Subject: Corded, tracked pool cleaner for our web shop

Hello,

We sell pool equipment online to owners of private pools up to 5 m deep. We want our own corded, tracked robotic pool cleaner. It should scrub and vacuum the floor, climb the walls, and work sideways along the waterline. We plan 30,000 a year, at a factory cost near €250 without supply and cable.

It has to run from the poolside supply we already buy (30 V DC, 180 W). The floating cable is 10 mm across and ends in a keyed three-pin M20 plug, 25 mm across. The electrics must be IP68 at 5 m, in chlorinated water of 6 to 34 °C. Between uses the machine stands in the sun.

Please stay within 520 x 480 x 370 mm and 11 kg without cable. It should travel at 11 m/min or more and draw at least 14 m³/h through a clean filter. The filter should hold 4 litres of debris, up to 1 kg wet, and stop grains of 60 microns.

Owners must be able to empty it without tools and without turning a wet machine over. With the machine open or the filter out, a 12 mm test finger must not reach the pump's moving parts.

People are rough with these. The lifting point must take 200 N, the full filter 50 N as it is lifted out, and the cable a 100 N pull. If there is a lid, it must survive 30 N at its free edge when open.

Every unit travels by courier, so it must survive a 0.8 m drop in its carton. Leaks and worn running parts cause most of our returns. We want to post wearing parts to owners, who will have a screwdriver and little else.

Regards,
Purchasing

The designer's answer:

**1. What 5 metres and 180 watts allow**

Five metres of water is 49 kPa on everything kept dry. The supply gives 6 A at 30 V. A 90 W pump takes 3.6 A, two track motors 1 A each and a small valve motor 0.1 A. That is 5.7 A, which leaves 9 W, and the control board needs about 5 W of it. Each function therefore has to share a motor where it can.

**2. One jet to clean, hold and sidestep**

On a wall, something must press the tracks on. A second 90 W pump would bring the total to 9.3 A, or about 280 W, so one pump does it all. It stands upright and blows upward through the lid, which presses the machine onto its tracks.

- The 76 mm impeller has 30 mm pitch. At 2,800 rpm it sweeps 4,360 mm² x 1.4 m/s = 22 m³/h without slip. I count on 16.
- The lid's slots total about 2,200 mm². Thrust is 4.4 kg/s x 2.0 m/s = 9 N, before leaks at the lid's seam.
- For sidesteps, a drum round the impeller turns its window 90° to either side. The drum is open on top, so some upward jet always remains.
- A 9 N reaction on the drum's 42 mm radius, at friction 0.3, needs 0.11 N m. The geared motor gives 0.9 N m there, through a 17:60 gear pair.

**3. Large wheels in front, small ones behind**

Each rear brush half sits on the rear wheel's axis and is keyed to it, so it needs no gears. With rear wheels as large as the front ones, that brush would need a radius of 73.6 mm instead of 40.2 mm to reach the floor. The extra 33 mm would come out of a filter basket only 108 mm long. The rear wheels therefore have half the front wheels' teeth, 20 against 40.

The larger front wheel has room for an internal ring gear of 68 teeth. The tracks are endless TPU, 40 mm wide and moulded 1.5% short. Their stretch gives about 50 N in each run, so there is no tensioner. What creep leaves of it has to be tested.

**4. Two motors for tracks and brushes**

A separate brush motor would not fit into 9 W. Instead, a second 17-tooth pinion in each ring gear turns a front brush half at four times wheel speed. The tracks run independently for steering, so both brushes are split in the middle.

- Each gearmotor gives 0.85 N m at 120 rpm. Through 4:1 I count 3 N m at 30 rpm, or 3 / 0.067 = 45 N per track.
- The machine should weigh about 3.4 N under water (estimate), so grip limits climbing, not torque. Holding on a wall needs friction of 3.4 / 9 = 0.38.
- At the 6 N m peak the pinion's teeth carry 125 N, 63 mm from the gearhead's face. Alone, the gearhead would see 7.8 N m of bending. A wet HDPE bush in the side frame takes 170 N, at 0.9 MPa, and leaves the gearhead about 45 N.
- The same bush carries the brush journals. One mould serves six places, which helps the cost aim and the spares.

**5. One dry box**

Separately sealed motors would each need a housing, a static seal and a wet lead. One box of glass-filled PP holds all four motors and the board behind one cord seal and one socket. A 3 mm cord in a 2.3 mm groove is squeezed 23%. At depth the water presses the cover on with about 1.5 kN, so in use the 14 screws mainly have to close the seal.

Each drive shaft has two lip seals and the valve shaft one. The pump shaft has two pressure seals in a stainless nose, which also gives heat to the stream. An O-ring seals the nose, and O-rings under their heads seal the other motors' ten screws.

**6. A basket that lifts out of the top**

A filter reached from below would mean turning the machine over. This basket lifts out by a bail once the lid is open. It holds about 4.7 litres inside its panels. Four panels with 50 micron mesh give 0.072 m² of open field.

Hard edges alone would let 60 micron grains past this mesh. The floor door closes with a gap of 0.1 mm, or 100 microns, and the panels leave slits about as wide at their hooks.

- A 1.5 mm foam strip runs all round the door. Glue doesn't hold on PP, so the strip is pressed into a groove 1 mm deep, 0.2 mm oversize at each edge. With the gap it has 1.1 mm of room, so it is squeezed 27%. A small lip on the basket meets it behind the latch, where the door has an opening for the mould.
- The strip pushes on the door with about 1,090 mm² x 5 kPa = 5 N. Half of that falls on the latch, which opens a little more stiffly.
- Twelve foam pads of 14.4 x 2.4 mm are pressed into slots of 14 x 2 mm at the hooks. The panel's frame closes round each slot and grips the pad on all sides, and the flow holds it against the basket's wall.

The basket stands in a closed well, so the pump draws through the intake and the mesh, apart from a little water through four air vents and the unsealed joint at the well's foot. Bars in front of the pump and in the riser leave gaps under 11 mm. Four bars cross the drum's window.

**7. Hollows that must flood**

The four brush tubes would trap about 0.14 litres each. That is 5.5 N of lift, more than the machine's weight in water. Eight 6 mm holes at each end let the air out, and the well, rails and grip have vents too. Four foam floats and the dry box set the final weight.

**8. A shell for couriers and careless hands**

A hinged handle would add two joints to break. The grip is fixed between two arched rails. The rails' crown stands about 20 mm over the lid, so a carton that lands on its roof loads rails and grip first.

Lifting pulls mostly on the two front body screws: 100 N over 3.9 x 10.9 mm is 2.4 MPa in the lower body's posts. The cable's pull goes through a strain relief, the top cover and the rails into the body, never into the plug.

The lid stops at 100° and lifts off at 70°. A 30 N push at its edge puts 6.3 N m on two screwed-in hinges. Outer shells are ASA, because the machine stands in the sun.

**Making, at 30,000 a year**

- ASA shells and ducts; glass-filled PP side frames, box, well and impeller: injection moulded. Most walls are 2.5 mm (3.5 mm on the box), with about 0.5 to 1° of draft on most deep features.
- Acetal wheels, pinions and hinges; HDPE bushes; PP basket, panels and brush tubes; TPE brushes; TPU tracks: injection moulded. Wheels, tracks and side covers fit either side.
- Floats: moulded from foam beads.
- Rubber flaps, foam seals and filter mesh: die cut.
- Brush rod and rear axle: turned from 8 mm stainless bar.
- Control board: four layers, one per machine.
- Bought: motors, shaft seals, cord and O-ring, socket, strain relief, pins, clips and stainless screws.

**Leads**

All motor leads stay inside the box and plug into the board. None crosses a moving joint.

**Assembly**

1. Fit the board and drive motors in the box, and the pump and valve motors under its cover. Close it and test at 0.5 bar.
2. Add the impeller, drum, lower floats, ducts, pump cap and upper floats from above.
3. Screw the side frames and well to the lower body. Lower the motor unit in and push it onto the well's seal.
4. Fit the pinions, brushes, rear wheels, rod and axle.
5. Join rails, grip and covers on the bench. Pass the cable through the top cover and plug it in, lower the upper body on and drive its four screws.
6. Fit the hatch, drive wheels and tracks, then basket and lid.

**Service**

The round covers pry off with a screwdriver. Behind them, once the track is pulled off, one screw frees each drive wheel and clips free the rear axle. With pinions and rear wheels drawn, the bushes come out from outside. Two screws open the hatch, and two more the pump. A new filter panel comes with foam pads for its hooks, which are pressed in by hand once it has snapped home.

**Check against the brief**

- Size: met, about 466 x 430 x 330 mm within 520 x 480 x 370 mm.
- Cable: met, the 25 mm plug passes the 26 mm hole to a keyed three-pin M20 socket.
- Mass: 9.5 kg estimated, to be tested.
- Speed: 0.42 m x 30 rpm = 12.6 m/min against 11 at rated motor speed. Not shown with the cable's voltage drop, which must be worked out.
- Flow of 14 m³/h: to be tested.
- Supply: to be tested. At rated load motors and board take about 5.9 of 6 A, which is a thin margin. Motor peaks together exceed 6 A, so the controller must hold the motors' sum to 5.8 A.
- IP68 at 5 m: to be tested. Common lip seals stand about 0.5 bar and 5 m gives 0.49, so the drive and valve shafts need seals with a higher rating. The drive motors lose heat only through the plastic box, so the test includes 34 °C water.
- Chlorine and sun: not shown. Chlorine attacks acetal, so wheels and gears need a soak test or another plastic; the TPU tracks need a UV-stable grade.
- Debris volume: met, 4.7 litres against 4. Grain size: to be tested with 60 micron grains; the mesh is 50 microns, and squeezed foam closes the 0.1 mm gaps at the basket's floor door and at the panels' hooks. The test must also show that the foam, which is only pressed in, stays in place when the basket is emptied and hosed out. 1 kg wet load: to be tested.
- Emptying without tools or turning over: met, both latches open by finger and the basket lifts out of the top.
- Test finger: to be tested. The outer gaps in the drum's window are tight, about 11.6 mm.
- Loads of 200, 50, 100 and 30 N, and the carton drop: to be tested.
- Walls and waterline: to be tested. About a sixth of the jet may escape at the lid's seam; that would leave about 6 N, and a wall would then need friction of 0.55. A sidestep splits the jet: if half still goes up, 9 / 4 = 2.3 N remains and friction must reach 1.5. The split must be worked out, and the floats enlarged if it is so.
- Posted spares changed with a screwdriver: to be tested with owners. Stretching a track on takes strength.
- Cost near €250: not shown until parts and moulds are priced. Shared motors, one bush in six places and pieces common to both sides serve it.

Open weakness: the rear brush turns only as fast as the rear wheels and slips only about 0.04 m/s on the floor. The front brush slips about 0.3 m/s and does most of the scrubbing. Whether that cleans well enough must be tested; if not, the rear brush needs gearing.

design.py (build123d, millimetres) builds the pieces and their assembly, and ends with product, the parts list, where each made piece names the folder of its shop programs. Its other words: bodies: what moves as one, the first standing still; joins: how the copies of a body hold; joints: a tree, each at 0 in the pose drawn; after: joints that move first; holds_by: the pair that keeps a setting, or hand, or load; stops: copies that meet at the end of a range; couples: gears, screws, belts and cables; rolls: how it runs on the floor; cables: drawn only; order: each copy with the way it comes from, and how far; show: about six seconds of the product at work; comes_out: pulls right out; along: threaded on before the wire is fixed; wobbles: wheels off centre; limbs: a latch, tab or flap that bends as part of its piece; carries: the load of its use; yearly: how many are made in a year; spec: the ratings, loads, sizes and flows of such a product; drives: what moves each axis; tools: tool points with their payload. Part 1 of 4:

FILE: design.py
"""Corded, tracked robotic pool cleaner. x runs from the front wheel axis to the rear, -y is its left side, z is up.

Pieces of the two sides are drawn in side view: their x and y are the robot's x and z, their z is the distance out from the centre plane.
"""

import functools
import math

from build123d import *


# Mouldings
WALL = 2.5
DRAFT = 1.0
LOW_DRAFT = 0.6  # on fits, teeth and long sleeves
SHUT_OFF = 3.0  # of edges where the mould's halves close on each other
SEAM = 0.3
PILOT, CLEAR, BOSS, WELL = 3.1, 4.4, 8.0, 9.0  # for ST3.9 thread-forming screws
PILOT_DEPTH = 12.0
M4_CLEAR = 4.5

# Tracks
TRACK_PITCH, TRACK_TEETH, FRONT_TEETH, REAR_TEETH = 10.5, 96, 40, 20  # inner teeth
BELT_IN, BELT_OUT, RIB_HEIGHT, LUG_HEIGHT = 2.0, 1.5, 4.2, 2.2
FIRST_RIB = 10.0
TRACK_STRETCH = 0.015  # it is moulded so much short, and pulls with about 50 N in each run
WHEELBASE = 343.3
FRONT_R, REAR_R = (teeth * TRACK_PITCH / math.tau for teeth in (FRONT_TEETH, REAR_TEETH))
FRONT_Z, REAR_Z = (r + BELT_OUT + RIB_HEIGHT for r in (FRONT_R, REAR_R))
FALL = 2 * math.atan((FRONT_R - REAR_R) / WHEELBASE)  # of the upper run
TRACK_LENGTH = 2 * WHEELBASE + FRONT_R * (math.pi + FALL) + REAR_R * (math.pi - FALL)
AXLE_SPAN = math.hypot(WHEELBASE, FRONT_Z - REAR_Z)

# Distances out from the centre plane
FRAME_IN, FRAME_OUT, FRAME_RIB = 154.0, 157.0, 165.5
WHEEL_IN, TRACK_IN, TRACK_OUT, COVER_IN, COVER_OUT = 166.0, 168.5, 208.5, 209.0, 215.0
WHEEL_WEB, HUB_END, STUB_END, TOWER_TOP, REAR_WEB = 186.0, 203.0, 203.4, 200.0, 200.0
PINION_START, PINION_END = 167.5, 184.5  # of the drive pinion's teeth

# Round covers and wedge
FRONT_COVER_R, REAR_COVER_R, REAR_CAP_R, COVER_BEVEL = 65.0, 32.5, 23.5, 12.0
PRY_WIDTH, PRY_DEPTH = 7.0, 0.9  # of the notch for a screwdriver behind each round cover
TOWERS = [125.0, 235.0]  # along the line of the axles
WHEEL_LEAN = 1.0  # the track draws each round cover so far toward the wedge, whose hollows are set back for it

# Gears and axles
MODULE, PINION_TEETH, RING_TEETH, DRUM_TEETH, BACKLASH = 1.5, 17, 68, 60, 0.25
RING_DEPTH = 1.4  # modules from the pitch line to the roots of the ring gear
PINION_OFFSET = MODULE * (RING_TEETH - PINION_TEETH) / 2
MOTOR_ANGLE = 30.0
BRUSH_ANGLE = 180 + math.degrees(math.asin((FRONT_Z - REAR_Z) / PINION_OFFSET))
MOTOR_X, MOTOR_Z = PINION_OFFSET * math.cos(math.radians(MOTOR_ANGLE)), FRONT_Z + PINION_OFFSET * math.sin(math.radians(MOTOR_ANGLE))
BRUSH_X = PINION_OFFSET * math.cos(math.radians(BRUSH_ANGLE))
STUB_R, BUSH_R, HUB_R, JOURNAL_D, PLAY = 13.0, 16.0, 19.0, 16.0, 0.3
FRAME_SPIGOT = 24.0  # centres the side frame in the tub's wall, on the drive pinion's axis
BEARING_AF, BEARING_BOSS, BEARING_SEAT = 20.0, 26.0, 164.0
FRAME_RIBS, STUB_RIBS, STUB_RIB = (75, 150, 205, 300), (FRONT_Z, FRONT_Z - 12), 2.2  # x of the side frame's upright ribs; heights and thickness of those that brace its stub axle
ROD_D, HEX_AF, HEX_END = 8.0, 13.0, 133.0
FRONT_ROD, REAR_ROD, CLIP_AT, CLIP_GROOVE, CLIP_WIDTH, ROD_CHAMFER = 331.0, 408.0, 200.8, 6.0, 0.75, 0.8

# Brushes
BRUSH_R, SLEEVE_R, FINS, FIN, FIN_SLITS = 40.2, 25.0, 16, 2.0, 6  # the fins reach 1.1 past the tread, and bend on the floor
FIN_ROOT, FIN_TIP, FIN_ANGLE = 1.8, 1.0, 180 / FINS  # at rest each brush settles between two fins
BRUSH_END, RING_END, RING_R, BRUSH_STRETCH = 137.0, 152.0, 50.0, 0.25
TUBE_AF, TUBE_WALL, TUBE_START, TUBE_WEB, TUBE_END = 42.0, 2.2, 3.0, 130.0, 153.0
FLOOD_HOLES, FLOOD_D, FLOOD_R = 8, 6.0, 13.5  # at both ends of each tube, so that it holds no air

# Lower body
FLOOR_Z, TUB_HALF, TUB_DRAFT, SIDE = 20.0, 152.0, 0.7, 164.0
RIM_Z, SEAM_START, SEAM_ANGLE = 115.0, (70.0, 119.3), 18.1
BAND_START, BAND, BAND_STEP, BAND_BLEND = 150.0, (22.0, 16.0), 5.0, 9.0  # the crease under the band: where it fades out, how far it lies under the seam there and at the tail, its depth at the tail, its width
TUCK_Z = (105.5, 84.0)  # the wall tucks in behind the side frame: at the front, at the rear corner
TUB_REAR = [(FLOOR_Z, 301.0), (200.0, 340.5)]  # height, x
NOSE = (-63.0, -45.0)  # x of the rim in the middle, and beside the rails
TAIL, TAIL_CORNER, TAIL_FLAT = 350.0, 336.0, 95.0
FRONT_ARCH_R, REAR_ARCH_R = 43.0, 54.0
FRAME_SCREWS = [(8, 99), (50, 46), (170, 88), (262, 36), (262, 70)]
INTAKE_X, INTAKE, INTAKE_MOUTH, COLLAR_TOP, LEAD_IN, INTAKE_SEAL = 203.0, (30.0, 170.0), (22.0, 160.0), 79.5, 1.5, 3.0
DRAIN_X, HULL_DRAIN_X, DRAIN_Y, DRAIN_SLOTS, DRAIN_PITCH, DRAIN_FLAP = 256.0, 84.0, 48.0, 5, 12.0, (44.0, 70.0)
FLAP, PEG_D, PEG, FLAP_HOLE, SPRUE_PAD = 1.5, 4.0, 4.0, 3.5, (136.0, 0.0)

# Upper body
CENTRE_HALF = 140.5  # of the covers between the rails
RAIL_IN, RAIL_SPLIT, RAIL_OUT, RAIL_ROUND = 141.0, 146.0, 165.0, 7.0
RAIL = [(-41, 90, 12), (-35, 170, 250), (2.5, 314.5, 42), (216, 328.5, 150), (324, 296, 42), (341, 185, 12), (341, 90, 12)]
OPENING = [(-22, 70), (-10.5, 166, 200), (21.5, 288, 24), (216, 301, 150), (303, 276, 30), (320, 190), (320, 70)]
OPENING_SLOPE = [8, 8, 4.5, 4.5, 9, 9, 1]  # by which each edge closes in, from the rail's face to its split
RAIL_SCREWS = [(-17, 190), (52, 304), (130, 309), (208, 312), (288, 293), (322, 229)]
RAIL_VENTS, RAIL_VENT = (114.0, 205.0), (8.0, 3.5)
FRONT_FIX, FIX_X, FIX_Y, FIX_Z = (-23.0, 124.0), 306.5, 129.0, 209.0  # the upper body is screwed on from behind the drive wheels, and from under the lid
FRONT_PEGS, REAR_PEGS, COVER_PEG = [(-5, 236)], [(325, 214), (320, 244)], (5.0, 7.0)
TOP_FIX_X, TOP_FIX_Y, LUG = (21.0, 86.0), 128.0, (14.0, 3.0)
CREASE_Z, CREASE_ANGLE, SHOULDER = 224.0, 5.3, 36.0
OUTLET = [(-30, 162), (124.5, 192.5, 12), (138, 231.5, 6), (-20, 216)]
OUTLET_BEVEL, LOUVRE_IN = 8.0, 152.0
LOUVRES, LOUVRE_X, LOUVRE_PITCH, LOUVRE_LEAN, LOUVRE_Z = 4, 73.5, 14.3, 14.0, 204.0
LOUVRE_SCREWS = [(24, 182), (44, 208)]
NOSE_ROWS = [(100, *NOSE), (119, -63, -44.5), (133, -61, -33), (175, -56, -27.5), (220, -45.5, -19), (270, -25, -2.5)]  # of the front cover: height, x in the middle and beside the rails
BROW_ROWS = [(235, -42, -17), (310, 3, 24)]  # and of the top cover's front wall
TAIL_ROWS = [(190, 353, 343), (252.5, 343.3, 335), (254, 341.4, 333.4), (300, 330, 327.8)]  # and of the rear cover, which steps in under its top facet
HINGE_X, HINGE_Y, HINGE_Z, LID_OPEN, LID_OFF, LID_GAP = 327.5, 76.0, 266.0, 100.0, 70.0, 0.8  # the lid lifts off its hinges only at LID_OFF
PIVOT_D, PIVOT_FLATS, PIVOT_PLAY, EYE_R, CHEEK, HINGE_BLADE, HINGE_STOP = 8.0, 5.5, 0.4, 7.5, 3.6, 3.2, 5.5
HINGE_FOOT, HINGE_SCREW, PIVOT_BORE = (30.0, 3.0, 224.0, 255.0), (8.5, 230.0), 3.0  # the foot's width, thickness, bottom and top; y and z of its screws
LID_X = 119.0
ROOF = [  # x, heights of the knee, the shoulder and the hump's foot, half width of the hump, crown, reach of the blend along x
    (-70, 247, 255, 256, 30, 259, 0), (0, 258, 267, 269, 30, 274, 20), (35, 260, 269, 276, 32, 283, 2), (40, 270, 277, 278, 32, 284.5, 3), (54, 275, 282, 283, 33, 288, 8),
    (119, 280, 287, 290, 42, 299, 25), (190, 282, 290, 293, 60, 302, 30), (270, 284, 293, 296, 78, 306.5, 10), (360, 268, 275, 275.3, 98, 276, 0)]
GRIP_AT, GRIP_TILT, GRIP_BOW = (10.0, 0.0, 297.5), 42.0, 23.0
GRIP_ROWS = [  # along the span: front and rear edge across it, heights of the front shoulder, the crown and the rear shoulder, depth of the lower shell, reach of the blend
    (25, -34, 13, 7, 16, 8.5, 12, 25), (72, -31.5, 15, 7, 15, 7.5, 12.5, 25), (113, -25, 17, 6, 14, 6, 13.5, 2.5), (120, -24, 25, 6, 14.5, 8.5, 14, 2.5), (150, -21, 29, 6, 14.5, 6, 16, 0)]
GRIP_VENT = (0.0, -3.0)
GRIP_END_SCREW, GRIP_MID_SCREW, GRIP_MID_SEAT, TONGUE, TONGUE_HALF, TONGUE_SCREW, TONGUE_WEB = 132.0, (48.0, -9.0), 18.0, (-2.0, 1.0), 15.8, 7.0, (2.4, 10.0)
GRILLE_X, GRILLE_Y, GRILLE_SLOTS, GRILLE_PITCH, GRILLE_SLOT, GRILLE_BEZEL = 285.0, 108.0, 4, 8.4, (6.6, 32.0), (4.5, 0.7)
TOP_GATE_X, LID_GATE_X, GATE_FACE = 54.0, 135.0, CENTRE_HALF + 0.2
STEP_Y, SCOOP_X, SCOOP_Z = 133.0, (37.0, 43.0), 261.0  # each side of the top cover steps in to STEP_Y: in a scoop at the front,
NICHE_X, PAD_X, PAD_TOP, PAD_CAP = (64.0, 114.5), (68.0, 111.0), (280.0, 283.0), (90.0, 107.0)  # and in a niche, where a pad stands with a small cap on it
HATCH_HALF, HATCH_LEDGE, HATCH_SEAT, HATCH_SCREWS = 62.0, 3.0, 284.0, [(106, -53), (106, 53)]
DUCT_PLATE_FRONT, DUCT_PLATE_STEP, DUCT_PLATE_REAR, DUCT_PLATE_HALF = 124.5, 301.0, 326.0, 134.0
RAMP_X, RAMP_Y, RAMP_ANGLE = 302.0, 89.0, 50.0  # the duct's floor rises to the grilles
DUCT_PLATE_Z, LID_SCREWS, LID_BOSS_Z = 268.0, [(180, 40), (180, -40), (258, 56), (258, -56)], 285.0
LID_SIDE_SCREWS, LID_SIDE_BOSS_Z = [(176, 110), (176, -110)], 276.0  # hold the lid's sides on the duct's wall against the jet's pressure
DUCT_TIE, DUCT_TIE_HIGH = (34.0, 1.8), 8.0  # a rib across the riser's hole holds the duct's front wall
POCKET_X, POCKET_HALF, POCKET_Z, LATCH_HALF = 84.0, 32.0, 276.0, 10.0
GROMMET_Z, GROMMET_D = 266.0, 26.0  # the hole lets the cable's plug through
GASKET, GASKET_FITTED = 5.0, 3.3
VENT_D, BASKET_VENTS, BAY_VENTS = 5.0, [(265, -100), (265, 100)], [(290, -126), (290, 126)]  # let the air out of basket and well, so that the robot sinks
GASKET_SEAT = DUCT_PLATE_Z - GASKET_FITTED  # the rims of basket, well and riser

# Motor unit
BOX_X, BOX_SIZE, BOX_Z, BOX_TOP, BOX_WALL, BOX_R = 69.0, (126.0, 234.0), 48.0, 136.0, 3.5, 8.0
BOX_FLANGE, CORD, GROOVE_DEPTH, GROOVE_WIDTH = 15.5, 3.0, 2.3, 3.9
BOX_FEET, FOOT_Z = [(x, y) for x in (52, 116) for y in (-70, 70)], 36.0
BOX_SCREWS = [(x, y) for x in (-5.5, 143.5) for y in (-108, -54, 0, 54, 108)] + [(x, y) for x in (66, 112) for y in (-128.5, 128.5)]
MOTOR_FACE, MOTOR_PAD, SEAL_END, SHAFT_END = 113.4, 117.9, 132.4, 148.0
SHAFT_D, SHAFT_FLAT, PILOT_D, GEARHEAD_CIRCLE = 8.0, 3.0, 14.0, 35.0
SEAL_D, SEAL_WIDTH = 19.0, 7.0  # lip seal 8 x 19 x 7
GEARMOTOR, PUMP_MOTOR, DIVERTER_MOTOR = (42.0, 90.0), (60.0, 66.0), (42.0, 56.0)
PUMP_NOSE_D, PUMP_NOSE, PUMP_KEY_R, PUMP_KEY_D = 32.0, 19.0, 26.0, 4.0  # the nose has an M32 x 1.5 thread
PUMP_RING, PUMP_CORD, PUMP_GROOVE = 38.0, 2.0, (2.7, 1.5)  # O-ring 38 x 2, and its groove in the motor's face
PUMP_X, DIVERTER_ANGLE = 80.0, 80.0
DIVERTER_REACH = MODULE * (DRUM_TEETH + PINION_TEETH) / 2
DIVERTER_X, DIVERTER_Y = PUMP_X + DIVERTER_REACH * math.cos(math.radians(DIVERTER_ANGLE)), DIVERTER_REACH * math.sin(math.radians(DIVERTER_ANGLE))
SOCKET, SOCKET_D, CABLE_D = (26.0, -62.0), 20.0, 10.0
BOARD_X, BOARD_Z, BOARD_SIZE, BOARD_T = 93.0, 60.0, (66.0, 200.0), 1.6
BOARD_HOLES = [(x, y) for x in (-28, 28) for y in (-95, 0, 95)]
HEADERS = {"J1": (-24, -76, 11), "J2": (-27, -42, 7), "J3": (-27, 42, 7), "J4": (27, -48, 11), "J5": (27, 30, 7), "J6": (27, 78, 7)}  # sockets on the board: x, y, height
DESICCANT_X, DESICCANT = 50.5, (16.0, 60.0, 12.0)
DECK = BOX_TOP + BOX_WALL

# Pump and diverter
IMPELLER_R, BLADES, BLADE_SWEEP, BLADE_PITCH, BLADE_Z = 38.0, 3, 90.0, 30.0, 168.0  # 16 m3/h at 2800 rpm take 0.25 N m
BLADE_ROOT, BLADE_TIP = 4.0, 1.5  # each blade thickens toward the hub, where it carries the thrust
IMPELLER_HUB, HUB_FOOT, HUB_TOP, SHAFT_TOP = 7.5, 159.0, 182.5, 172.0
GRID_X, GRID_BARS, PORT_BARS, RISER_BARS, BAR, BAR_PITCH = 134.0, 12, 4, 15, 2.2, 11.8
DRUM_R, DRUM_Z, DRUM_TOP, GEAR_WIDTH, PORT, DRUM_RESTS = 42.0, 160.0, 230.0, 8.0, 90.0, 3
HOME_AT, HOME_ANGLE, HOME_LUG = 270.0, 100.0, 4.0  # the lugs stand opposite the pinion, and are stopped so far to either side
DUCT_Z, DUCT_TOP, DUCT_END, HOUSING_TOP, CAP_SCREW_Y = 183.5, 226.0, 151.0, 258.0, 51.0
RISER_X, RISER = 137.0, (18.0, 190.0)
MOUTH_HALF, MOUTH_FLANGE = 77.5, 8.5  # of the pump's inlet
DUCT_LEG_X, DUCT_LEG_Y, DUCT_SCREW_Y = (50.0, 128.0), 120.0, 106.0
DUCT_LEGS, DUCT_SCREWS = ([(x, hand * y) for x in DUCT_LEG_X for hand in (-1, 1)] for y in (DUCT_LEG_Y, DUCT_SCREW_Y))
ROOF_TOP = DUCT_TOP + WALL
PILLAR_D = 13.4

# Floats
POST_X, POST_Y, POST_TOP = (70.0, 100.0), 92.0, 256.0
FLOAT_X, FLOAT = 82.0, (82.0, 56.0, 47.0)
LOW_FLOAT_X, LOW_FLOAT_HALF, LOW_FLOAT_STEP, LOW_FLOAT_TOP, LOW_FLOAT_BROW = (-19.0, 147.5), 24.0, 36.0, 231.0, (190.0, -9.0)

# Basket and the well round it
BAY_FRONT, BAY_REAR, BAY_HALF, BAY_LIP_Z, BAY_GAP = 151.2, 298.5, 135.5, 254.5, 3.0
BAY_PORT_Z, BAY_PORT, BAY_COLLAR, INLET_SEAL, INLET_SEAL_WIDTH = 163.0, (147.0, 33.0), 1.5, 6.0, 7.5
BAY_SCREWS = [(x, hand * (BAY_HALF + 3.2)) for x in (170, 240) for hand in (-1, 1)]
BAY_FRONT_RIBS, BAY_REAR_RIBS, BAY_RIB_HALF = (70.0, 95.0, 120.0), (135.0, 195.0), (127.0, 114.0)  # heights of the level ribs outside the well; their half lengths at the front and at the rear
BAY_RIB, BAY_RIB_REACH, BAY_RIB_RUNOUT = 2.0, 16.0, 25.0
BAY_STAYS, BAY_STAY_PITCH, BAY_STAY, BAY_STAY_FOOT, BAY_MULLION = 4, 52.0, (4.7, 1.4), 100.0, 3.0  # upright ribs inside its front wall; the middle two cross the port behind mullions
BAY_RIDGE, BAY_RIDGE_Z = (2.0, 256.0), 78.0  # on the tub's rear arch
BASKET_X, BASKET_SIZE, BASKET_Z, BASKET_DRAFT = 224.0, (108.0, 234.0), 48.0, 1.3
BASKET_BAND, BASKET_FLANGE = 1.0, (6.0, 2.0)
WINDOW_Z, WINDOW_HIGH, WINDOW_LONG, WINDOW_SHORT = 166.0, 168.0, 206.0, 84.0
PANEL, PANEL_RIB, MESH, GUIDE_TOP = 3.0, 12.0, 0.3, 63.0
HOOK, HOOK_CATCH, HOOKS = 10.0, 0.6, {WINDOW_LONG: (-50, 50), WINDOW_SHORT: (0,)}
DOOR_X, DOOR_Z, DOOR_KNUCKLE, DOOR_KNUCKLE_Y, CHIMNEY_TOP, DOOR_OPEN = 272.5, 43.9, 4.0, 112.3, 84.0, 180.0
CATCH_Z, CATCH_HALF, CATCH_TIP = 72.0, 8.0, 0.9
BAIL_Z, BAIL_REACH, BAIL_BAR, BAIL_ARM, BAIL_PIN, SILL, BASKET_LIFT = 259.5, 109.0, 10.0, 4.0, 4.0, 16.0, 520.0
DOOR_RIBS, DOOR_RIB, RUNNERS, RUNNER_PITCH = [238, 255], (2.0, 13.0), 3, 7.0
DOOR_KNUCKLE_LONG = 3 + (RUNNERS - 1) * RUNNER_PITCH
INLET_FLAP, INLET_PEGS = (35.0, 172.0), [-60, -20, 20, 60]  # the clips swing past the basket's lip on both sides
DOOR_SEAL, DOOR_SEAL_BED, SEAL_PRESS, HOOK_SLOT = 1.5, 1.0, 0.2, (HOOK + 4, 2.0)


def slope(degrees):
    return math.tan(math.radians(degrees))


def polar(r, radians, z=0.0):
    return Vector(r * math.cos(radians), r * math.sin(radians), z)


def seam_z(x):
    return SEAM_START[1] + (x - SEAM_START[0]) * slope(SEAM_ANGLE)


def crease_z(x):
    return CREASE_Z + x * slope(CREASE_ANGLE)


def tub_side(z):
    return TUB_HALF + (z - FLOOR_Z) * slope(TUB_DRAFT)


def both_sides(half):
    """Corners of a plan that is symmetric about the centre plane, from those of one side."""
    return half + [(c[0], -c[1], *c[2:]) for c in half[::-1] if c[1]]


def oblong(x, y, length, width, r=0.0):
    return [(x + i * length / 2, y + j * width / 2, r) for i, j in ((-1, -1), (1, -1), (1, 1), (-1, 1))]


def regular(sides, across_flats, r=0.0):
    return [(*tuple(polar(across_flats / 2 / math.cos(math.pi / sides), (k + 0.5) * math.tau / sides))[:2], r) for k in range(sides)]


BELOW_RIM = [(-150, -60), (-150, RIM_Z), (4, RIM_Z), (19, 138, 8), (47, 136, 14), (*SEAM_START, 3), (420, seam_z(420)), (420, -60)]
REAR_FIXES, TOP_SCREWS = [(FIX_X, hand * FIX_Y) for hand in (-1, 1)], [(x, hand * TOP_FIX_Y) for hand in (-1, 1) for x in TOP_FIX_X]
FLANK_SCREWS = [(x, crease_z(x) + 10) for x in (45, 165, 280)] + [(30, 152)]


# Sketches

def outline(corners, at=0.0, inset=0.0, plane=Plane.XY, flowing=False):
    """A sketch through corners (u, v) or (u, v, radius), at a height over the plane.
    inset moves all edges in, or each by its own amount; flowing blends the corners with parabolas, for sculpted lofts."""
    points = [Vector(c[0], c[1], at) for c in corners]
    ways = [(q - p).normalized() for p, q in zip(points, points[1:] + points[:1])]
    hand = math.copysign(1, sum(p.cross(q).Z for p, q in zip(points, points[1:] + points[:1])))
    insets = inset if isinstance(inset, list) else [inset] * len(points)
    bends = []
    for k, corner in enumerate(corners):
        before, after = ways[k - 1], ways[k]
        turn, half = before.cross(after).Z * hand, math.acos(max(-1, min(1, before.dot(after)))) / 2
        tip = points[k] + (after * insets[k - 1] - before * insets[k]) / turn
        if len(corner) > 2 and corner[2]:
            r = max(corner[2] - math.copysign(1, turn) * (insets[k - 1] + insets[k]) / 2, 0.3)
            middle = tip if flowing else tip + (after - before).normalized() * r * (1 / math.cos(half) - 1)
            bends.append([tip - before * r * math.tan(half), middle, tip + after * r * math.tan(half)])
        else:
            bends.append([tip])
    edges = []
    for bend, following in zip(bends, bends[1:] + bends[:1]):
        edges += [(Edge.make_bezier if flowing else Edge.make_three_point_arc)(*bend)] if len(bend) > 1 else []
        edges.append(Edge.make_line(bend[-1], following[0]))
    return plane * Face(Wire(edges))


def span(a, b, c):
    """An arc through three points, or a line if they lie in line."""
    return Edge.make_three_point_arc(a, b, c) if (b - a).cross(c - a).length > 1e-3 else Edge.make_line(a, c)


def toothed(count, flank, at):
    """A sketch of a wheel with one tooth on +x. flank: (radius, half the tooth's angle) from root to tip."""
    edges, pitch = [], math.tau / count
    for k in range(count):
        rising, falling = ([polar(r, k * pitch + hand * half, at) for r, half in flank] for hand in (-1, 1))
        for side in (rising, falling):
            edges += [Edge.make_line(*side[:2])] if len(side) != 3 else []
            edges += [span(*side[-3:])] if len(side) > 2 else []
        edges.append(span(rising[-1], polar(flank[-1][0], k * pitch, at), falling[-1]))
        edges.append(span(falling[0], polar(flank[0][0], (k + 0.5) * pitch, at), polar(flank[0][0], (k + 1) * pitch - flank[0][1], at)))
    return Face(Wire(edges))


def gear(teeth, at, inset=0.0, ring=False):
    """Involute teeth of 20 degrees; with ring, the room inside an internal gear."""
    pitch_r, involute = MODULE * teeth / 2, lambda a: math.tan(a) - a
    base = pitch_r * math.cos(math.radians(20))
    root, tip = (pitch_r - MODULE * (0.8 if ring else 1.25) - inset, pitch_r + MODULE * (RING_DEPTH if ring else 1) - inset)
    thick = math.pi * MODULE / 2 + (BACKLASH + 0.2 if ring else -BACKLASH / 2) - 2.1 * inset
    half = lambda r: thick / 2 / pitch_r + involute(math.radians(20)) - involute(math.acos(min(base / r, 1)))
    radii = [root, pitch_r, tip] if root > base else [root, base, pitch_r, tip]
    return toothed(teeth, [(r, half(r)) for r in radii], at)


def sprocket(teeth, at, inset=0.0):
    """The grooved rim that the track's inner teeth lie in."""
    land = teeth * TRACK_PITCH / math.tau - BELT_IN - 0.03 - inset
    root = land - LUG_HEIGHT - 0.3
    return toothed(teeth, [(root, math.pi / teeth - (1.7 + inset) / root), (land, math.pi / teeth - (2.7 + inset) / land)], at)


def flatted(d, flat, at):
    """A D-shaped section with its flat toward +x."""
    y = math.sqrt(d * d / 4 - flat * flat)
    return Face(Wire([Edge.make_line((flat, -y, at), (flat, y, at)), Edge.make_three_point_arc((flat, y, at), (-d / 2, 0, at), (flat, -y, at))]))


# Sculpted bodies

def eased(points, reaches):
    """Control points of a path whose corners are blended by parabolas, as one or three for each corner."""
    def toward(p, q, reach):
        return p + (q - p) * min(reach / (q - p).length, 0.45)

    return [[toward(p, points[k - 1], reach), p, toward(p, points[(k + 1) % len(points)], reach)] if reach else [p] for k, (p, reach) in enumerate(zip(points, reaches))]


def stretches(reaches):
    """Which of those control points make each blend, and each straight after it."""
    runs, k = [], 0
    for reach in reaches:
        if reach:
            runs.append([k, k + 1, k + 2])
            k += 2
        runs.append([k, k + 1])
        k += 1
    return runs


def sculpted(sections, blends, inset=0.0):
    """A solid through like sections of corners (x, y, z, reach of the corner's blend); the first and the last are flat.
    blends: how far the faces are blended at each section. inset moves the faces in along their normals, and leaves the ends open to a cut."""
    rings = [sum(eased([Vector(c[:3]) for c in ring], [c[3] for c in ring]), []) for ring in sections]
    net = [list(ring) for ring in zip(*(sum(eased(rail, blends), []) for rail in zip(*rings)))]
    count, middle = len(net[0]), lambda ring: sum(ring, Vector()) / len(ring)
    facing = lambda ring: sum((p.cross(q) for p, q in zip(ring, ring[1:] + ring[:1])), Vector()).normalized()
    hand = math.copysign(1, facing(net[0]).dot(middle(net[-1]) - middle(net[0])))

    def moved_in(i, j):
        p = net[i][j]
        normals = [(net[i][(j + a) % count] - p).cross(net[i + b][j] - p).normalized() * (a * b * hand) for a in (-1, 1) for b in (-1, 1) if 0 <= i + b < len(net)]
        mean = middle(normals)
        return p - mean * (inset / mean.dot(mean))

    ends = {i: facing(net[i]) for i in (0, -1)}
    net = [[moved_in(i, j) for j in range(count)] for i in range(len(net))]
    for i, normal in ends.items():
        centre = middle(net[i])
        net[i] = [p - normal * (p - centre).dot(normal) for p in net[i]]
    around = [[j % count for j in run] for run in stretches([c[3] for c in sections[0]])]
    faces = [Face.make_bezier_surface([[net[i][j] for j in run] for i in rise]) for rise in stretches(blends)[:-1] for run in around]
    faces += [Face(Wire([(Edge.make_bezier if len(run) > 2 else Edge.make_line)(*(net[i][j] for j in run)) for run in around])) for i in ends]
    return Solid(Shell(faces)).fix()


# Features of the piece that is being built

def tapered(corners, start, end, draft=DRAFT, inset=0.0, plane=Plane.XY, mode=Mode.ADD):
    """An extrusion that narrows from start to end by the draft."""
    return loft([outline(corners, start, inset, plane), outline(corners, end, inset + abs(end - start) * slope(draft), plane)], ruled=True, mode=mode)


def across(corners, half=250.0, inset=0.0, mode=Mode.ADD):
    """A side view, extruded right across the robot."""
    return extrude(outline(corners, half, inset, Plane.XZ), 2 * half, dir=(0, 1, 0), mode=mode)


def turned(corners, mode=Mode.ADD):
    """A section (radius, z), revolved about z."""
    return revolve(outline(corners, plane=Plane.XZ), Axis.Z, mode=mode)


def rounds(spots, d, start, end, draft=0.0, plane=Plane.XY, mode=Mode.ADD):
    """Bosses or holes of diameter d at start, which narrow toward end by the draft."""
    way, high, align = plane.z_dir * math.copysign(1, end - start), abs(end - start), (Align.CENTER, Align.CENTER, Align.MIN)
    with Locations(*[Plane(plane.from_local_coords((u, v, start)), z_dir=way) for u, v in spots]):
        if draft:
            return Cone(d / 2, d / 2 - high * slope(draft), high, align=align, mode=mode)
        return Cylinder(d / 2, high, align=align, mode=mode)


def holes(spots, d, start, end, draft=0.0, plane=Plane.XY):
    return rounds(spots, d, start, end, draft, plane, Mode.SUBTRACT)


def pilots(spots, mouth, end):
    holes(spots, PILOT + 0.1, mouth, end, 0.52)


def screw_bosses(spots, root, tip, depth=None):
    """Bosses from root to tip, with pilot holes from the tip down to the root or to a depth."""
    rounds(spots, BOSS, tip, root, -LOW_DRAFT)
    pilots(spots, tip, tip + math.copysign(depth or abs(root - tip) - 0.5, root - tip))


def screw_wells(spots, mouth, seat):
    """Hollow pillars from mouth to seat. The head lies in the well, one wall short of the seat."""
    floor = seat + math.copysign(WALL, mouth - seat)
    rounds(spots, PILLAR_D, seat, mouth, -DRAFT)
    holes(spots, WELL, floor, mouth, -DRAFT)
    holes(spots, CLEAR, floor, seat)


def other_hand(left):
    with BuildPart() as right:
        add(left)
        mirror(about=Plane.XY, mode=Mode.REPLACE)
    return right.part


AXIS = [(0, 0)]


# The skin: outer bodies that the shells are cut from. With an inset they give the room inside.

FRONT_ARCH = [(-150, -60), (-150, REAR_Z + FRONT_ARCH_R), (BRUSH_X + FRONT_ARCH_R, REAR_Z + FRONT_ARCH_R, FRONT_ARCH_R), (BRUSH_X + FRONT_ARCH_R + 5, -60)]
REAR_ARCH = [(450, -60), (450, REAR_Z + REAR_ARCH_R), (WHEELBASE - REAR_ARCH_R + 2, REAR_Z + REAR_ARCH_R, REAR_ARCH_R), (WHEELBASE - REAR_ARCH_R - 7, -60)]


def bow(z, middle, beside, half, corner):
    """One side of the bowed front at a height, out to a half width where it turns with a blend of that reach."""
    return [(middle + (beside - middle) * (y / CENTRE_HALF) ** 2, y, z, reach) for y, reach in ((28, 30), (84, 30), (half, corner))]


def tub_rear(z):
    (low, low_x), (high, high_x) = TUB_REAR
    return low_x + (high_x - low_x) * (z - low) / (high - low)


def band_side(z):
    return SIDE + (z - seam_z(WHEELBASE / 2)) * slope(LOW_DRAFT)


@functools.cache
def tub_skin(inset=0.0):
    """The wall tucks out over the side frames. A soft crease under the band deepens from nothing to the tail, where the band stands out."""
    def section(front_z, start_z, rear_z, side, step=0.0, band=False, less=0.0):
        nose = (x - front_z * slope(DRAFT) + less + (2 if side is band_side else 7) for x in NOSE)
        corner, tail = ((x + (rear_z - seam_z(TAIL)) * slope(LOW_DRAFT)) for x in (TAIL_CORNER, TAIL)) if band else (tub_rear(rear_z) - less,) * 2
        return both_sides(bow(front_z, *nose, side(front_z) - less, 9) + [
            (BAND_START, side(start_z) - less, start_z, 20), (corner, side(rear_z) - step - less, rear_z, 8 if band else 26), (tail, TAIL_FLAT, rear_z, 20)])

    (front, rear), start, end = TUCK_Z, seam_z(BAND_START) - BAND[0], seam_z(TAIL_CORNER) - BAND[1]
    low, high = (start - BAND_BLEND / 2, end - BAND_BLEND / 2 - 2), (start + BAND_BLEND / 2, end + BAND_BLEND / 2 - 2)
    sections = [section(FLOOR_Z, FLOOR_Z, FLOOR_Z, tub_side, less=10), section(FLOOR_Z, FLOOR_Z, FLOOR_Z, tub_side), section(front, front, rear, tub_side),
                section(front + 2.5, front + 2.5, rear + 4, band_side, BAND_STEP), section(low[0], *low, band_side, BAND_STEP), section(high[0], *high, band_side, band=True), section(230, 230, 230, band_side, band=True)]
    with BuildPart() as tub:
        add(sculpted(sections, [0, 6, 1.5, 4, 6, 6, 0], inset))
        across(FRONT_ARCH, inset=-inset, mode=Mode.SUBTRACT)
        across(REAR_ARCH, inset=-inset, mode=Mode.SUBTRACT)
    return tub.part


def opening(inset=0.0):
    """The hole in a rail, which closes in from the face toward the split."""
    reach = (RAIL_OUT + 1 - RAIL_SPLIT) / (RAIL_OUT - RAIL_SPLIT)
    levels = [(RAIL_OUT + 1, 1 - reach), (RAIL_SPLIT, 1), (RAIL_IN - 3, 1.02)]
    return Solid.make_loft([outline(OPENING, w, [s * share + inset for s in OPENING_SLOPE]).outer_wire() for w, share in levels], ruled=True)


@functools.cache
def rail_skin(inset=0.0):
    with BuildPart() as rail:
        tapered(RAIL, RAIL_SPLIT - inset, RAIL_OUT - inset, 2, inset)
        fillet(rail.faces().sort_by(Axis.Z)[-1].edges(), RAIL_ROUND - inset)
        add(opening(-1.07 * inset), mode=Mode.SUBTRACT)
    return rail.part


@functools.cache
def flank_skin(inset=0.0):
    section = [(-200, 110), (-200, SIDE), (0, SIDE, 12), (19, SIDE - 8.5, 50), (SHOULDER + 12, RAIL_IN - 8.5), (SHOULDER + 12, 110)]
    with BuildPart() as flank:
        extrude(outline(section, inset=inset, plane=Plane((-60, crease_z(-60), 0), x_dir=(0, 1, 0), z_dir=(1, 0, 0))), 420, dir=(1, slope(CREASE_ANGLE), 0))
    return flank.part


def roof_base(x):
    return crease_z(x) + SHOULDER - 7


def top_seat(x):
    """The height of the lug that carries the top cover at x."""
    return roof_base(x - LUG[0] / 2) - SEAM


@functools.cache
def nose_skin(inset=0.0):
    """The front cover: it flares to the tub's rim, and above that falls back behind the rails. Its sides lean for the mould."""
    return sculpted([both_sides(bow(z, middle, beside, CENTRE_HALF + (beside - FRONT_FIX[0]) * slope(LOW_DRAFT), 3.5) + [(70, CENTRE_HALF + (70 - FRONT_FIX[0]) * slope(LOW_DRAFT), z, 0)])
                     for z, middle, beside in NOSE_ROWS], [0, 3, 6, 25, 25, 0], inset)


def tail_section(z, middle, beside):
    return both_sides([(280, CENTRE_HALF + (TAIL_CORNER - 280) * slope(LOW_DRAFT), z, 0), (beside, CENTRE_HALF + (TAIL_CORNER - beside) * slope(LOW_DRAFT), z, 4), (middle, TAIL_FLAT, z, 20)])


@functools.cache
def tail_skin(inset=0.0):
    """The rear cover. Its inside runs on smoothly behind the step."""
    rows = TAIL_ROWS[:1] + TAIL_ROWS[2:] if inset else TAIL_ROWS
    return sculpted([tail_section(*row) for row in rows], [0] * len(rows), inset)


def roof_side(z):
    return CENTRE_HALF - (z - roof_base(0)) * slope(SHUT_OFF + 0.2)


@functools.cache
def roof_skin(inset=0.0):
    """Top cover and lid in one: a step behind the grip, leaning sides, and a hump that widens to the rear over the outlet duct."""
    def section(x, knee, shoulder, foot, hump, crown):
        half = [(roof_side(230), 230, 0), (roof_side(knee), knee, 3), (roof_side(knee) - 0.65 * (shoulder - knee), shoulder, 5), (hump + 18, foot, 7), (hump, crown, 7)]
        return both_sides([(x, *corner) for corner in half])

    return sculpted([section(*row[:-1]) for row in ROOF], [row[-1] for row in ROOF], inset)


def side_steps(inset=0.0):
    """What is cut from the top cover's sides: the scoops, and the niches round the pads."""
    (front, rear), (low, high), top = PAD_X, PAD_TOP, 300
    with BuildPart() as pads:
        across([(front - 0.5, 240), (rear + 0.5, 240), (rear, high, 3), (front, low, 3)], inset=inset)
        tapered(oblong(sum(PAD_CAP) / 2, 0, PAD_CAP[1] - PAD_CAP[0], 2 * STEP_Y + 6, 3), low - WALL - 1, top, SHUT_OFF, inset)
    with BuildPart() as steps:
        for hand in (-1, 1):
            scoop = [(-60, STEP_Y), (SCOOP_X[0], STEP_Y), (2 * SCOOP_X[1] - SCOOP_X[0], 2 * CENTRE_HALF - STEP_Y), (-60, 2 * CENTRE_HALF - STEP_Y)]
            tapered([(x, hand * y) for x, y in scoop], SCOOP_Z - inset, top, -DRAFT, -inset)
            tapered(oblong(sum(NICHE_X) / 2, hand * (STEP_Y + 10), NICHE_X[1] - NICHE_X[0], 20), 245, top, -LOW_DRAFT, -inset)
        add(pads.part, mode=Mode.SUBTRACT)
    return steps.part


@functools.cache
def top_skin(inset=0.0):
    with BuildPart() as top:
        add(sculpted([both_sides(bow(z, middle, beside, SIDE, 0) + [(LID_X + 45, SIDE, z, 0)]) for z, middle, beside in BROW_ROWS], [0, 0], inset))
        add(roof_skin(inset), mode=Mode.INTERSECT)
    return top.part


@functools.cache
def stepped_skin(inset=0.0):
    with BuildPart() as top:
        add(top_skin(inset))
        add(side_steps(inset), mode=Mode.SUBTRACT)
    return top.part


def lid_plan(inset=0.0):
    """The lid ends flush with the rear cover's top facet."""
    def section(z, middle, beside):
        reach = (SIDE - TAIL_FLAT) / (CENTRE_HALF - TAIL_FLAT)
        return both_sides([(LID_X - 45, SIDE, z, 0), (middle + (beside - middle) * reach, SIDE, z, 0), (middle, TAIL_FLAT, z, 20)])

    low, high = TAIL_ROWS[-2:]
    return sculpted([section(*low), section(*(b + (b - a) / 2 for a, b in zip(low, high)))], [0, 0], inset)


GRIP_PLANE = Plane(GRIP_AT, x_dir=(0, -1, 0), z_dir=(-math.sin(math.radians(GRIP_TILT)), 0, math.cos(math.radians(GRIP_TILT))))
GRIP_HALF = RAIL_IN - SEAM
GRIP_R = (GRIP_HALF ** 2 + GRIP_BOW ** 2) / (2 * GRIP_BOW)


def grip_rise(s):
    """The height of the seam between the grip's shells, s along its span."""
    return GRIP_BOW - GRIP_R + math.sqrt(GRIP_R ** 2 - s * s)


def under_grip():
    """All that lies under the seam of the grip's two shells."""
    return Solid.make_cylinder(GRIP_R, 200, Plane((0, -100, GRIP_BOW - GRIP_R), x_dir=(0, 0, -1), z_dir=(0, 1, 0)))


@functools.cache
def grip_skin(hand, inset=0.0):
    """The upper (1) or lower (-1) half of the grip, drawn a little past its seam. Its rear edge steps out and up into a lump at each end."""
    def section(s, front, rear, front_high, crown, rear_high, deep):
        heights = (front_high, crown, rear_high) if hand > 0 else (deep - 4 + 4 * (s / GRIP_HALF) ** 4, deep + 2, deep - 4)
        (a, b, c), lean, middle = heights, slope(SHUT_OFF), min((front + rear) / 2, 1)
        corners = [(front - 5.5 * lean, -5.5, 0), (front + a * lean, a, 12), (middle, b, 12), (rear - c * lean, c, 12), (rear + 5.5 * lean, -5.5, 0)]
        return [(s, v, grip_rise(s) + hand * w, reach) for v, w, reach in corners]

    rows = [(-s, *rest) for s, *rest in GRIP_ROWS[::-1]] + GRIP_ROWS
    return sculpted([section(*row[:-1]) for row in rows], [row[-1] for row in rows], inset)


# Lower body

COVER_SEAT = CENTRE_HALF - WALL - 0.05  # the inside of the front cover's side walls
FRONT_POST, FRONT_POST_TOP, FIX_STEP = (9.0, 13.0), FRONT_FIX[1] + 4.5, FIX_Z - 18
FRONT_POSTS = [oblong(FRONT_FIX[0], hand * (COVER_SEAT - 0.05 - FRONT_POST[1] / 2), *FRONT_POST, 1.5) for hand in (-1, 1)]
REAR_POSTS = [oblong(x + 0.5, y - math.copysign(3, y), 12.4, 18, 1.5) for x, y in REAR_FIXES]
DRAIN_PEGS = [(DRAIN_X - 17, hand * DRAIN_Y + y) for hand in (-1, 1) for y in (-24, 0, 24)]
DOOR_UNDER = DOOR_Z - DOOR_KNUCKLE
INTAKE_PLAN, INTAKE_OPENING = oblong(INTAKE_X, 0, *INTAKE, 5), oblong(INTAKE_X + 1, 0, *INTAKE_MOUTH, 4)
INTAKE_SEAL_PLAN = oblong(INTAKE_X, 0, INTAKE[0] + 1, INTAKE[1] + 1, 5.5)
BAY_RIDGE_PLAN = oblong(BAY_REAR - WALL - 0.7 - BAY_RIDGE[0] / 2, 0, *BAY_RIDGE)
BASKET_GUIDES = [(oblong(BASKET_X + x, hand * y, *size), lead) for hand in (-1, 1) for x, y, size, lead in (
    (-BASKET_SIZE[0] / 2 - 9.55, 60, (10.5, 2.4), [0.5, 4] * 2), (BASKET_SIZE[0] / 2 + 5.4, 60, (10, 2.4), [0.5, 3.5] * 2), (0, BASKET_SIZE[1] / 2 + 7.3, (2.4, 14), [4, 0.5] * 2))]


def make_lower_body():
    with BuildPart() as posts:  # the upper body is screwed to these; ribs tie them to the walls
        for plan, hand in zip(FRONT_POSTS, (-1, 1)):
            tapered(plan, FRONT_POST_TOP, REAR_Z, -LOW_DRAFT)
            for x, y, top in ((FRONT_FIX[0], COVER_SEAT - FRONT_POST[1] / 2, RIM_Z - 2), (FIX_X, FIX_Y, FIX_STEP - 16)):
                tapered(oblong(x + math.copysign(20, x), hand * y, 40, 1.4), top, REAR_Z, -0.52)
                tapered(oblong(x, hand * (y + 20), 1.4, 40), top, REAR_Z, -0.52)
        for plan in REAR_POSTS:
            tapered(plan, FIX_STEP, REAR_Z, -DRAFT)
        # the suction presses the foot of the well's rear wall onto this ridge
        loft([outline(BAY_RIDGE_PLAN, z, inset) for z, inset in ((BAY_RIDGE_Z - 18, 0), (BAY_RIDGE_Z - 3, 0.15), (BAY_RIDGE_Z, [0.5, 0.8, 0.5, 0.2]))], ruled=True)
        add(tub_skin(WALL / 2), mode=Mode.INTERSECT)
    with BuildPart() as body:
        add(tub_skin())
        add(tub_skin(WALL), mode=Mode.SUBTRACT)
        across(BELOW_RIM, mode=Mode.INTERSECT)
        add(posts.part)
        for plan in FRONT_POSTS:
            tapered(plan, FRONT_FIX[1] - 4.5, REAR_Z, -LOW_DRAFT, 2.2, mode=Mode.SUBTRACT)
        for plan in REAR_POSTS:
            tapered(plan, FIX_STEP - WALL, REAR_Z + 20, -DRAFT, 2.2, mode=Mode.SUBTRACT)
        screw_bosses(REAR_FIXES, FIX_STEP, FIX_Z)
        holes([(x, y - math.copysign(7.5, y)) for x, y in REAR_FIXES], 3, FIX_STEP, FIX_STEP - WALL - 1)  # let the air out of the posts
        # intake with its collar, drains and their pegs
        loft([outline(INTAKE_PLAN, z, lead - WALL + (z - FLOOR_Z - 1) * slope(DRAFT)) for z, lead in ((FLOOR_Z + 1, 0), (COLLAR_TOP - 5, 0), (COLLAR_TOP, LEAD_IN / 2))], ruled=True)
        tapered(INTAKE_PLAN, FLOOR_Z, COLLAR_TOP - WALL, mode=Mode.SUBTRACT)
        extrude(outline(INTAKE_OPENING, COLLAR_TOP - WALL), WALL, mode=Mode.SUBTRACT)
        with Locations(*[(x, hand * DRAIN_Y, FLOOR_Z) for x in (DRAIN_X + 4, HULL_DRAIN_X) for hand in (-1, 1)]), GridLocations(0, DRAIN_PITCH, 1, DRAIN_SLOTS):
            Box(26, 8, 2 * WALL, mode=Mode.SUBTRACT)
        rounds(DRAIN_PEGS, PEG_D, FLOOR_Z, FLOOR_Z - PEG, LOW_DRAFT)
        holes(BAY_SCREWS, CLEAR, FLOOR_Z, FLOOR_Z + WALL)
        # seats of the motor unit and of the basket
        screw_wells(BOX_FEET, FLOOR_Z, FOOT_Z)
        for x in (BASKET_X - 46, BASKET_X + 6):
            for y in (-100, 100):
                tapered(oblong(x, y, 2.2, 30), FLOOR_Z + 1, DOOR_UNDER, LOW_DRAFT)
        for plan, lead in BASKET_GUIDES:
            loft([outline(plan, z, inset) for z, inset in ((FLOOR_Z + 1, 0), (GUIDE_TOP - 8, 0.35), (GUIDE_TOP, lead))], ruled=True)
        rounds([SPRUE_PAD], 12, FLOOR_Z, FLOOR_Z - PEG, 20)
        holes([SPRUE_PAD], 8, FLOOR_Z + WALL, FLOOR_Z - 1, 20)
        for hand in (-1, 1):
            side = Plane.XZ if hand < 0 else Plane.XZ.offset(-2 * (TUB_HALF + 0.5))
            holes(FRAME_SCREWS, CLEAR, TUB_HALF - 4, TUB_HALF + 5, plane=side)
            holes([(MOTOR_X, MOTOR_Z)], FRAME_SPIGOT + PLAY, TUB_HALF - 4, TUB_HALF + 5, plane=side)
        holes([FRONT_FIX], PILOT, -CENTRE_HALF, CENTRE_HALF, plane=Plane.XZ)
    return body.part


def make_intake_seal():
    """Soft EPDM foam with a self-adhesive back, on top of the collar. The basket's chimney squeezes it by a third."""
    with BuildPart() as seal:
        extrude(outline(INTAKE_SEAL_PLAN), INTAKE_SEAL)
        extrude(outline(INTAKE_OPENING), INTAKE_SEAL, mode=Mode.SUBTRACT)
    return seal.part


def make_drain_flap():
    with BuildPart() as flap:
        extrude(outline(oblong(0, 0, *DRAIN_FLAP, 4)), FLAP)
        holes([(x - DRAIN_X, y - DRAIN_Y) for x, y in DRAIN_PEGS[3:]], FLAP_HOLE, 0, FLAP)
    return flap.part


# Flanks and rails

def cut_foot(mode=Mode.SUBTRACT):
    """Trims a side piece to the rim of the lower body."""
    return tapered(BELOW_RIM, RAIL_OUT + 1, RAIL_IN - 3, LOW_DRAFT, -SEAM - 0.3, mode=mode)


def outlet(inset=0.0):
    """The recess of the side outlet, bevelled at its rear end."""
    edges = lambda bevel, rest: [inset - rest, inset - bevel, inset - rest, inset]
    levels = [(SIDE + 1, edges(1.2 * OUTLET_BEVEL, 0.6)), (SIDE - 5, edges(0, 0))]
    return Solid.make_loft([outline(OUTLET, w, each).outer_wire() for w, each in levels], ruled=True)


FLANK_TOP = [(-60, 60), (-60, crease_z(-60) + SHOULDER - 22), (55, crease_z(55) + SHOULDER, 150), (360, crease_z(360) + SHOULDER), (360, 60)]


@functools.cache
def make_left_flank():
    with BuildPart() as bosses:
        rounds(FLANK_SCREWS, BOSS, RAIL_IN + WALL, SIDE, -LOW_DRAFT)
        add(outlet(-WALL))
        add(flank_skin(WALL / 2), mode=Mode.INTERSECT)
    with BuildPart() as flank:
        add(flank_skin())
        add(flank_skin(WALL), mode=Mode.SUBTRACT)
        add(bosses.part)
        add(outlet(), mode=Mode.SUBTRACT)
        extrude(outline(FLANK_TOP, RAIL_IN), 30, dir=(0, 0, 1), mode=Mode.INTERSECT)
        add(opening(SEAM), mode=Mode.INTERSECT)
        cut_foot()
        pilots(FLANK_SCREWS[:-1], RAIL_IN + WALL, RAIL_IN + WALL + PILOT_DEPTH + 1)
        pilots(FLANK_SCREWS[-1:], RAIL_IN + WALL, SIDE - WALL)
    return flank.part


def make_right_flank():
    return other_hand(make_left_flank())


def louvre_bar(x, width):
    lean = 45 * slope(LOUVRE_LEAN)
    return [(x - lean, LOUVRE_Z - 45), (x - lean + width, LOUVRE_Z - 45), (x + lean + width, LOUVRE_Z + 45), (x + lean, LOUVRE_Z + 45)]


LOUVRE_START = LOUVRE_X - 11
LOUVRE_FACE = SIDE - 0.3
LOUVRE_SINK = [(LOUVRE_START + 8, LOUVRE_FACE), (150, SIDE - 6), (150, SIDE + 5), (LOUVRE_START + 8, SIDE + 5)]

@functools.cache
def make_left_louvre():
    with BuildPart() as vanes:
        for k in range(LOUVRES):
            tapered(louvre_bar(LOUVRE_X + k * LOUVRE_PITCH - 1, 2), LOUVRE_FACE, LOUVRE_IN)
        tapered(louvre_bar(LOUVRE_START - WALL, WALL), LOUVRE_FACE, LOUVRE_IN)
        extrude(outline(louvre_bar(LOUVRE_START - 121, 120), LOUVRE_FACE - WALL), WALL)
        tapered(OUTLET, LOUVRE_IN, LOUVRE_FACE, inset=SEAM + 1, mode=Mode.INTERSECT)
    with BuildPart() as louvre:
        tapered(OUTLET, LOUVRE_IN, LOUVRE_FACE, inset=SEAM)
        tapered(OUTLET, LOUVRE_IN, LOUVRE_FACE, inset=SEAM + 2, mode=Mode.SUBTRACT)
        add(vanes.part)
        across(LOUVRE_SINK, mode=Mode.SUBTRACT)
        add(opening(SEAM), mode=Mode.INTERSECT)
        screw_bosses(LOUVRE_SCREWS, LOUVRE_FACE - WALL + 0.5, RAIL_IN + WALL)
    return louvre.part


def make_right_louvre():
    return other_hand(make_left_louvre())


RAIL_SEAT = RAIL_IN + 6  # of the sunk screws that join the rail's two shells


def rail_vent(x):
    """A notch in the rail's top edge, which lets its air out."""
    return Solid.make_loft([outline(oblong(x, RAIL[3][1] - 4, RAIL_VENT[0], 20), RAIL_SPLIT + deep, deep * slope(SHUT_OFF)).outer_wire() for deep in (0, RAIL_VENT[1])], ruled=True)


@functools.cache
def make_left_rail():
    with BuildPart() as rail:
        add(rail_skin())
        add(rail_skin(WALL), mode=Mode.SUBTRACT)
        tapered(BELOW_RIM, RAIL_SPLIT, RAIL_OUT + 1, -SHUT_OFF, -SEAM / 2, mode=Mode.SUBTRACT)
        add([rail_vent(x) for x in RAIL_VENTS], mode=Mode.SUBTRACT)
        screw_bosses(RAIL_SCREWS, RAIL_OUT - WALL + 0.5, RAIL_SEAT)
        rounds([FRONT_FIX], PILLAR_D, RAIL_IN + WALL, RAIL_OUT - WALL + 0.5, -LOW_DRAFT)
        holes([FRONT_FIX], WELL, RAIL_IN + 2 * WALL, RAIL_OUT, -LOW_DRAFT)
        holes([FRONT_FIX], CLEAR, RAIL_IN + WALL, RAIL_IN + 2 * WALL)
    return rail.part


def make_right_rail():
    return other_hand(make_left_rail())


TONGUE_PLANE = Plane((GRIP_AT[0], GRIP_AT[2], 0), x_dir=(math.cos(math.radians(GRIP_TILT)), math.sin(math.radians(GRIP_TILT)), 0))
TONGUE_TIP, RIB_REACH = GRIP_END_SCREW - 7, 25.5
LUGS = [(FIX_X, FIX_Z, FIX_Y, 1), *[(x, top_seat(x), TOP_FIX_Y, -1) for x in TOP_FIX_X]]  # x, height of its seat, how far out its screw stands, the side of its gussets
LUG_HOLE = 4.5


def lug(x, seat, screw, way):
    """A shelf between two gussets, on the inner face of a rail liner."""
    (wide, thick), tip = LUG, screw - 6
    tapered(oblong(x, seat + way * thick / 2, wide, thick), tip, RAIL_IN + WALL, -0.52, (screw - tip) * slope(0.52))
    for hand in (-1, 1):
        loft([outline(oblong(x + hand * (wide / 2 - 1.3), seat + way * (1 + deep / 2), rib, deep), w) for w, rib, deep in ((RAIL_IN + 1, 2.2, 17), (tip, 1.8, 2.5))], ruled=True)


@functools.cache
def left_rail_liner_blank():
    """The rail's inner shell as it is moulded. Its tie bar and apron carry flank and louvre."""
    tie = [(0, crease_z(0) + 3), (318, crease_z(318) + 3), (315, crease_z(315) + 17), (5, crease_z(5) + 17)]
    apron = [(-20, 142), (40, 142, 8), (54, 205, 8), (54, crease_z(54) + 6), (2, crease_z(2) + 6)]
    backs = [[(x - LUG[0] / 2 - 1, seat), (x + LUG[0] / 2 + 1, seat), (x + LUG[0] / 2 + 1, crease_z(x) + 8), (x - LUG[0] / 2 - 1, crease_z(x) + 8)] for x, seat, _, _ in LUGS]
    webs = [hand * (TONGUE_HALF - TONGUE_WEB[0] / 2 - 0.1) for hand in (-1, 1)]
    with BuildPart() as hollow:
        extrude(outline(RAIL, RAIL_IN + WALL, WALL), WALL, dir=(0, 0, 1))
        extrude(outline(OPENING, RAIL_IN, [s - WALL for s in OPENING_SLOPE]), 10, dir=(0, 0, 1), mode=Mode.SUBTRACT)
        for u in webs:
            tapered(oblong(u, -RIB_REACH / 2, TONGUE_WEB[0] - 0.2, 2 * RIB_REACH), RAIL_IN + WALL, RAIL_IN + 2 * WALL, plane=TONGUE_PLANE, mode=Mode.SUBTRACT)
    with BuildPart() as liner:
        tapered(RAIL, RAIL_SPLIT, RAIL_IN, 2)
        fillet(liner.faces().sort_by(Axis.Z)[0].edges(), 3)
        loft([outline(OPENING, w, [s - more for s in OPENING_SLOPE]) for w, more in ((RAIL_SPLIT, 0), (RAIL_IN, 0.2))], ruled=True, mode=Mode.SUBTRACT)
        add(hollow.part, mode=Mode.SUBTRACT)
        for plate in (tie, apron, *backs):
            extrude(outline(plate, RAIL_IN), WALL, dir=(0, 0, 1))
        tapered(BELOW_RIM, RAIL_SPLIT, RAIL_IN, -DRAFT, -SEAM, mode=Mode.SUBTRACT)
        screw_wells(RAIL_SCREWS, RAIL_IN, RAIL_SEAT)
        rounds([FRONT_FIX], 11, RAIL_IN, CENTRE_HALF + 0.05)  # bears on the front cover
        holes([FRONT_FIX, *FLANK_SCREWS, *LOUVRE_SCREWS], CLEAR, RAIL_IN - 1, RAIL_IN + WALL)
        # pegs for the front and rear cover, lugs for the top cover and the lower body
        rounds(FRONT_PEGS + REAR_PEGS, COVER_PEG[0] + 0.05, RAIL_IN, RAIL_IN - COVER_PEG[1] + 1, LOW_DRAFT)
        rounds(FRONT_PEGS + REAR_PEGS, COVER_PEG[0] - 0.1, RAIL_IN - COVER_PEG[1] + 1, RAIL_IN - COVER_PEG[1], 35)
        for row in LUGS:
            lug(*row)
        # the tongue that the grip's shells close on; a web along each edge runs on behind the wall as a rib
        thick, deep = TONGUE_WEB
        for u in webs:
            loft([outline(oblong(u, (top + low) / 2, wide, top - low), w, plane=TONGUE_PLANE) for w, wide, top, low in (
                (TONGUE_TIP, thick - 0.35, TONGUE[0] + 1, TONGUE[0] - 1.5), (RAIL_IN, thick, TONGUE[0] + 1.5, -deep), (RAIL_IN + 1, thick, TONGUE[0] + 1.5, -deep))], ruled=True)
            loft([outline(oblong(u, (top + low) / 2, wide, top - low), w, plane=TONGUE_PLANE) for w, wide, top, low in (
                (RAIL_SPLIT, thick - 0.4, TONGUE[0] + 1, -RIB_REACH), (RAIL_SPLIT + 6, thick - 0.6, TONGUE[0], -deep - 4))], ruled=True)
        tapered(oblong(0, sum(TONGUE) / 2, 2 * TONGUE_HALF, TONGUE[1] - TONGUE[0]), TONGUE_TIP, RAIL_IN + 1, -LOW_DRAFT, 0.08, TONGUE_PLANE)
        holes([(hand * TONGUE_SCREW, GRIP_END_SCREW) for hand in (-1, 1)], CLEAR, -10, 10, plane=Plane(TONGUE_PLANE.origin, TONGUE_PLANE.x_dir, -TONGUE_PLANE.y_dir))
    return liner.part


@functools.cache
def make_left_rail_liner():
    with BuildPart() as liner:
        add(left_rail_liner_blank())
        for x, seat, screw, way in LUGS:
            holes([(x, screw)], LUG_HOLE, way - seat, -seat - way * (LUG[1] + 1), plane=Plane.XZ)
    return liner.part


def make_right_rail_liner():
    return other_hand(make_left_rail_liner())


# Covers between the rails

PEG_HOLE = COVER_PEG[0] + 0.2
NOSE_LIMITS = [*[(x, RIM_Z + SEAM + (NOSE[1] + 5 - x) * slope(SHUT_OFF)) for x in (-100, -11)], (-11, 150), (-4, 195), (8, 232), (12, 247), (12, roof_base(12) - SEAM), (-100, roof_base(-100) - SEAM)]
LID_EDGE = [(272, roof_base(272)), (309, roof_base(272)), (360, 268)]  # of the lid's sides
TAIL_LIMITS = [(380, seam_z(380) + SEAM), (317, seam_z(317) + SEAM), (311, 251), (311, 300), (380, 300)]


def make_front_cover():
    with BuildPart() as panel:
        add(nose_skin().moved(Location((-0.8, 0, 0))))
        tapered([(-117, 140, 22), (117, 140, 22), (104, 236, 22), (-104, 236, 22)], -10, -70, 8, plane=Plane.YZ, mode=Mode.INTERSECT)
    with BuildPart() as cover:
        add(nose_skin())
        add(panel.part)
        add(nose_skin(WALL), mode=Mode.SUBTRACT)
        across(NOSE_LIMITS, mode=Mode.INTERSECT)
        holes([FRONT_FIX], CLEAR, -SIDE, SIDE, plane=Plane.XZ)
        holes(FRONT_PEGS, PEG_HOLE, -SIDE, SIDE, plane=Plane.XZ)
    return cover.part


HINGE_SEAT = HINGE_X + HINGE_FOOT[1]
HINGE_SCREWS = [(hand * HINGE_Y + side * HINGE_SCREW[0], HINGE_SCREW[1]) for hand in (-1, 1) for side in (-1, 1)]
BRACE_X, BRACE_Z = 324.0, (220.0, 249.0)
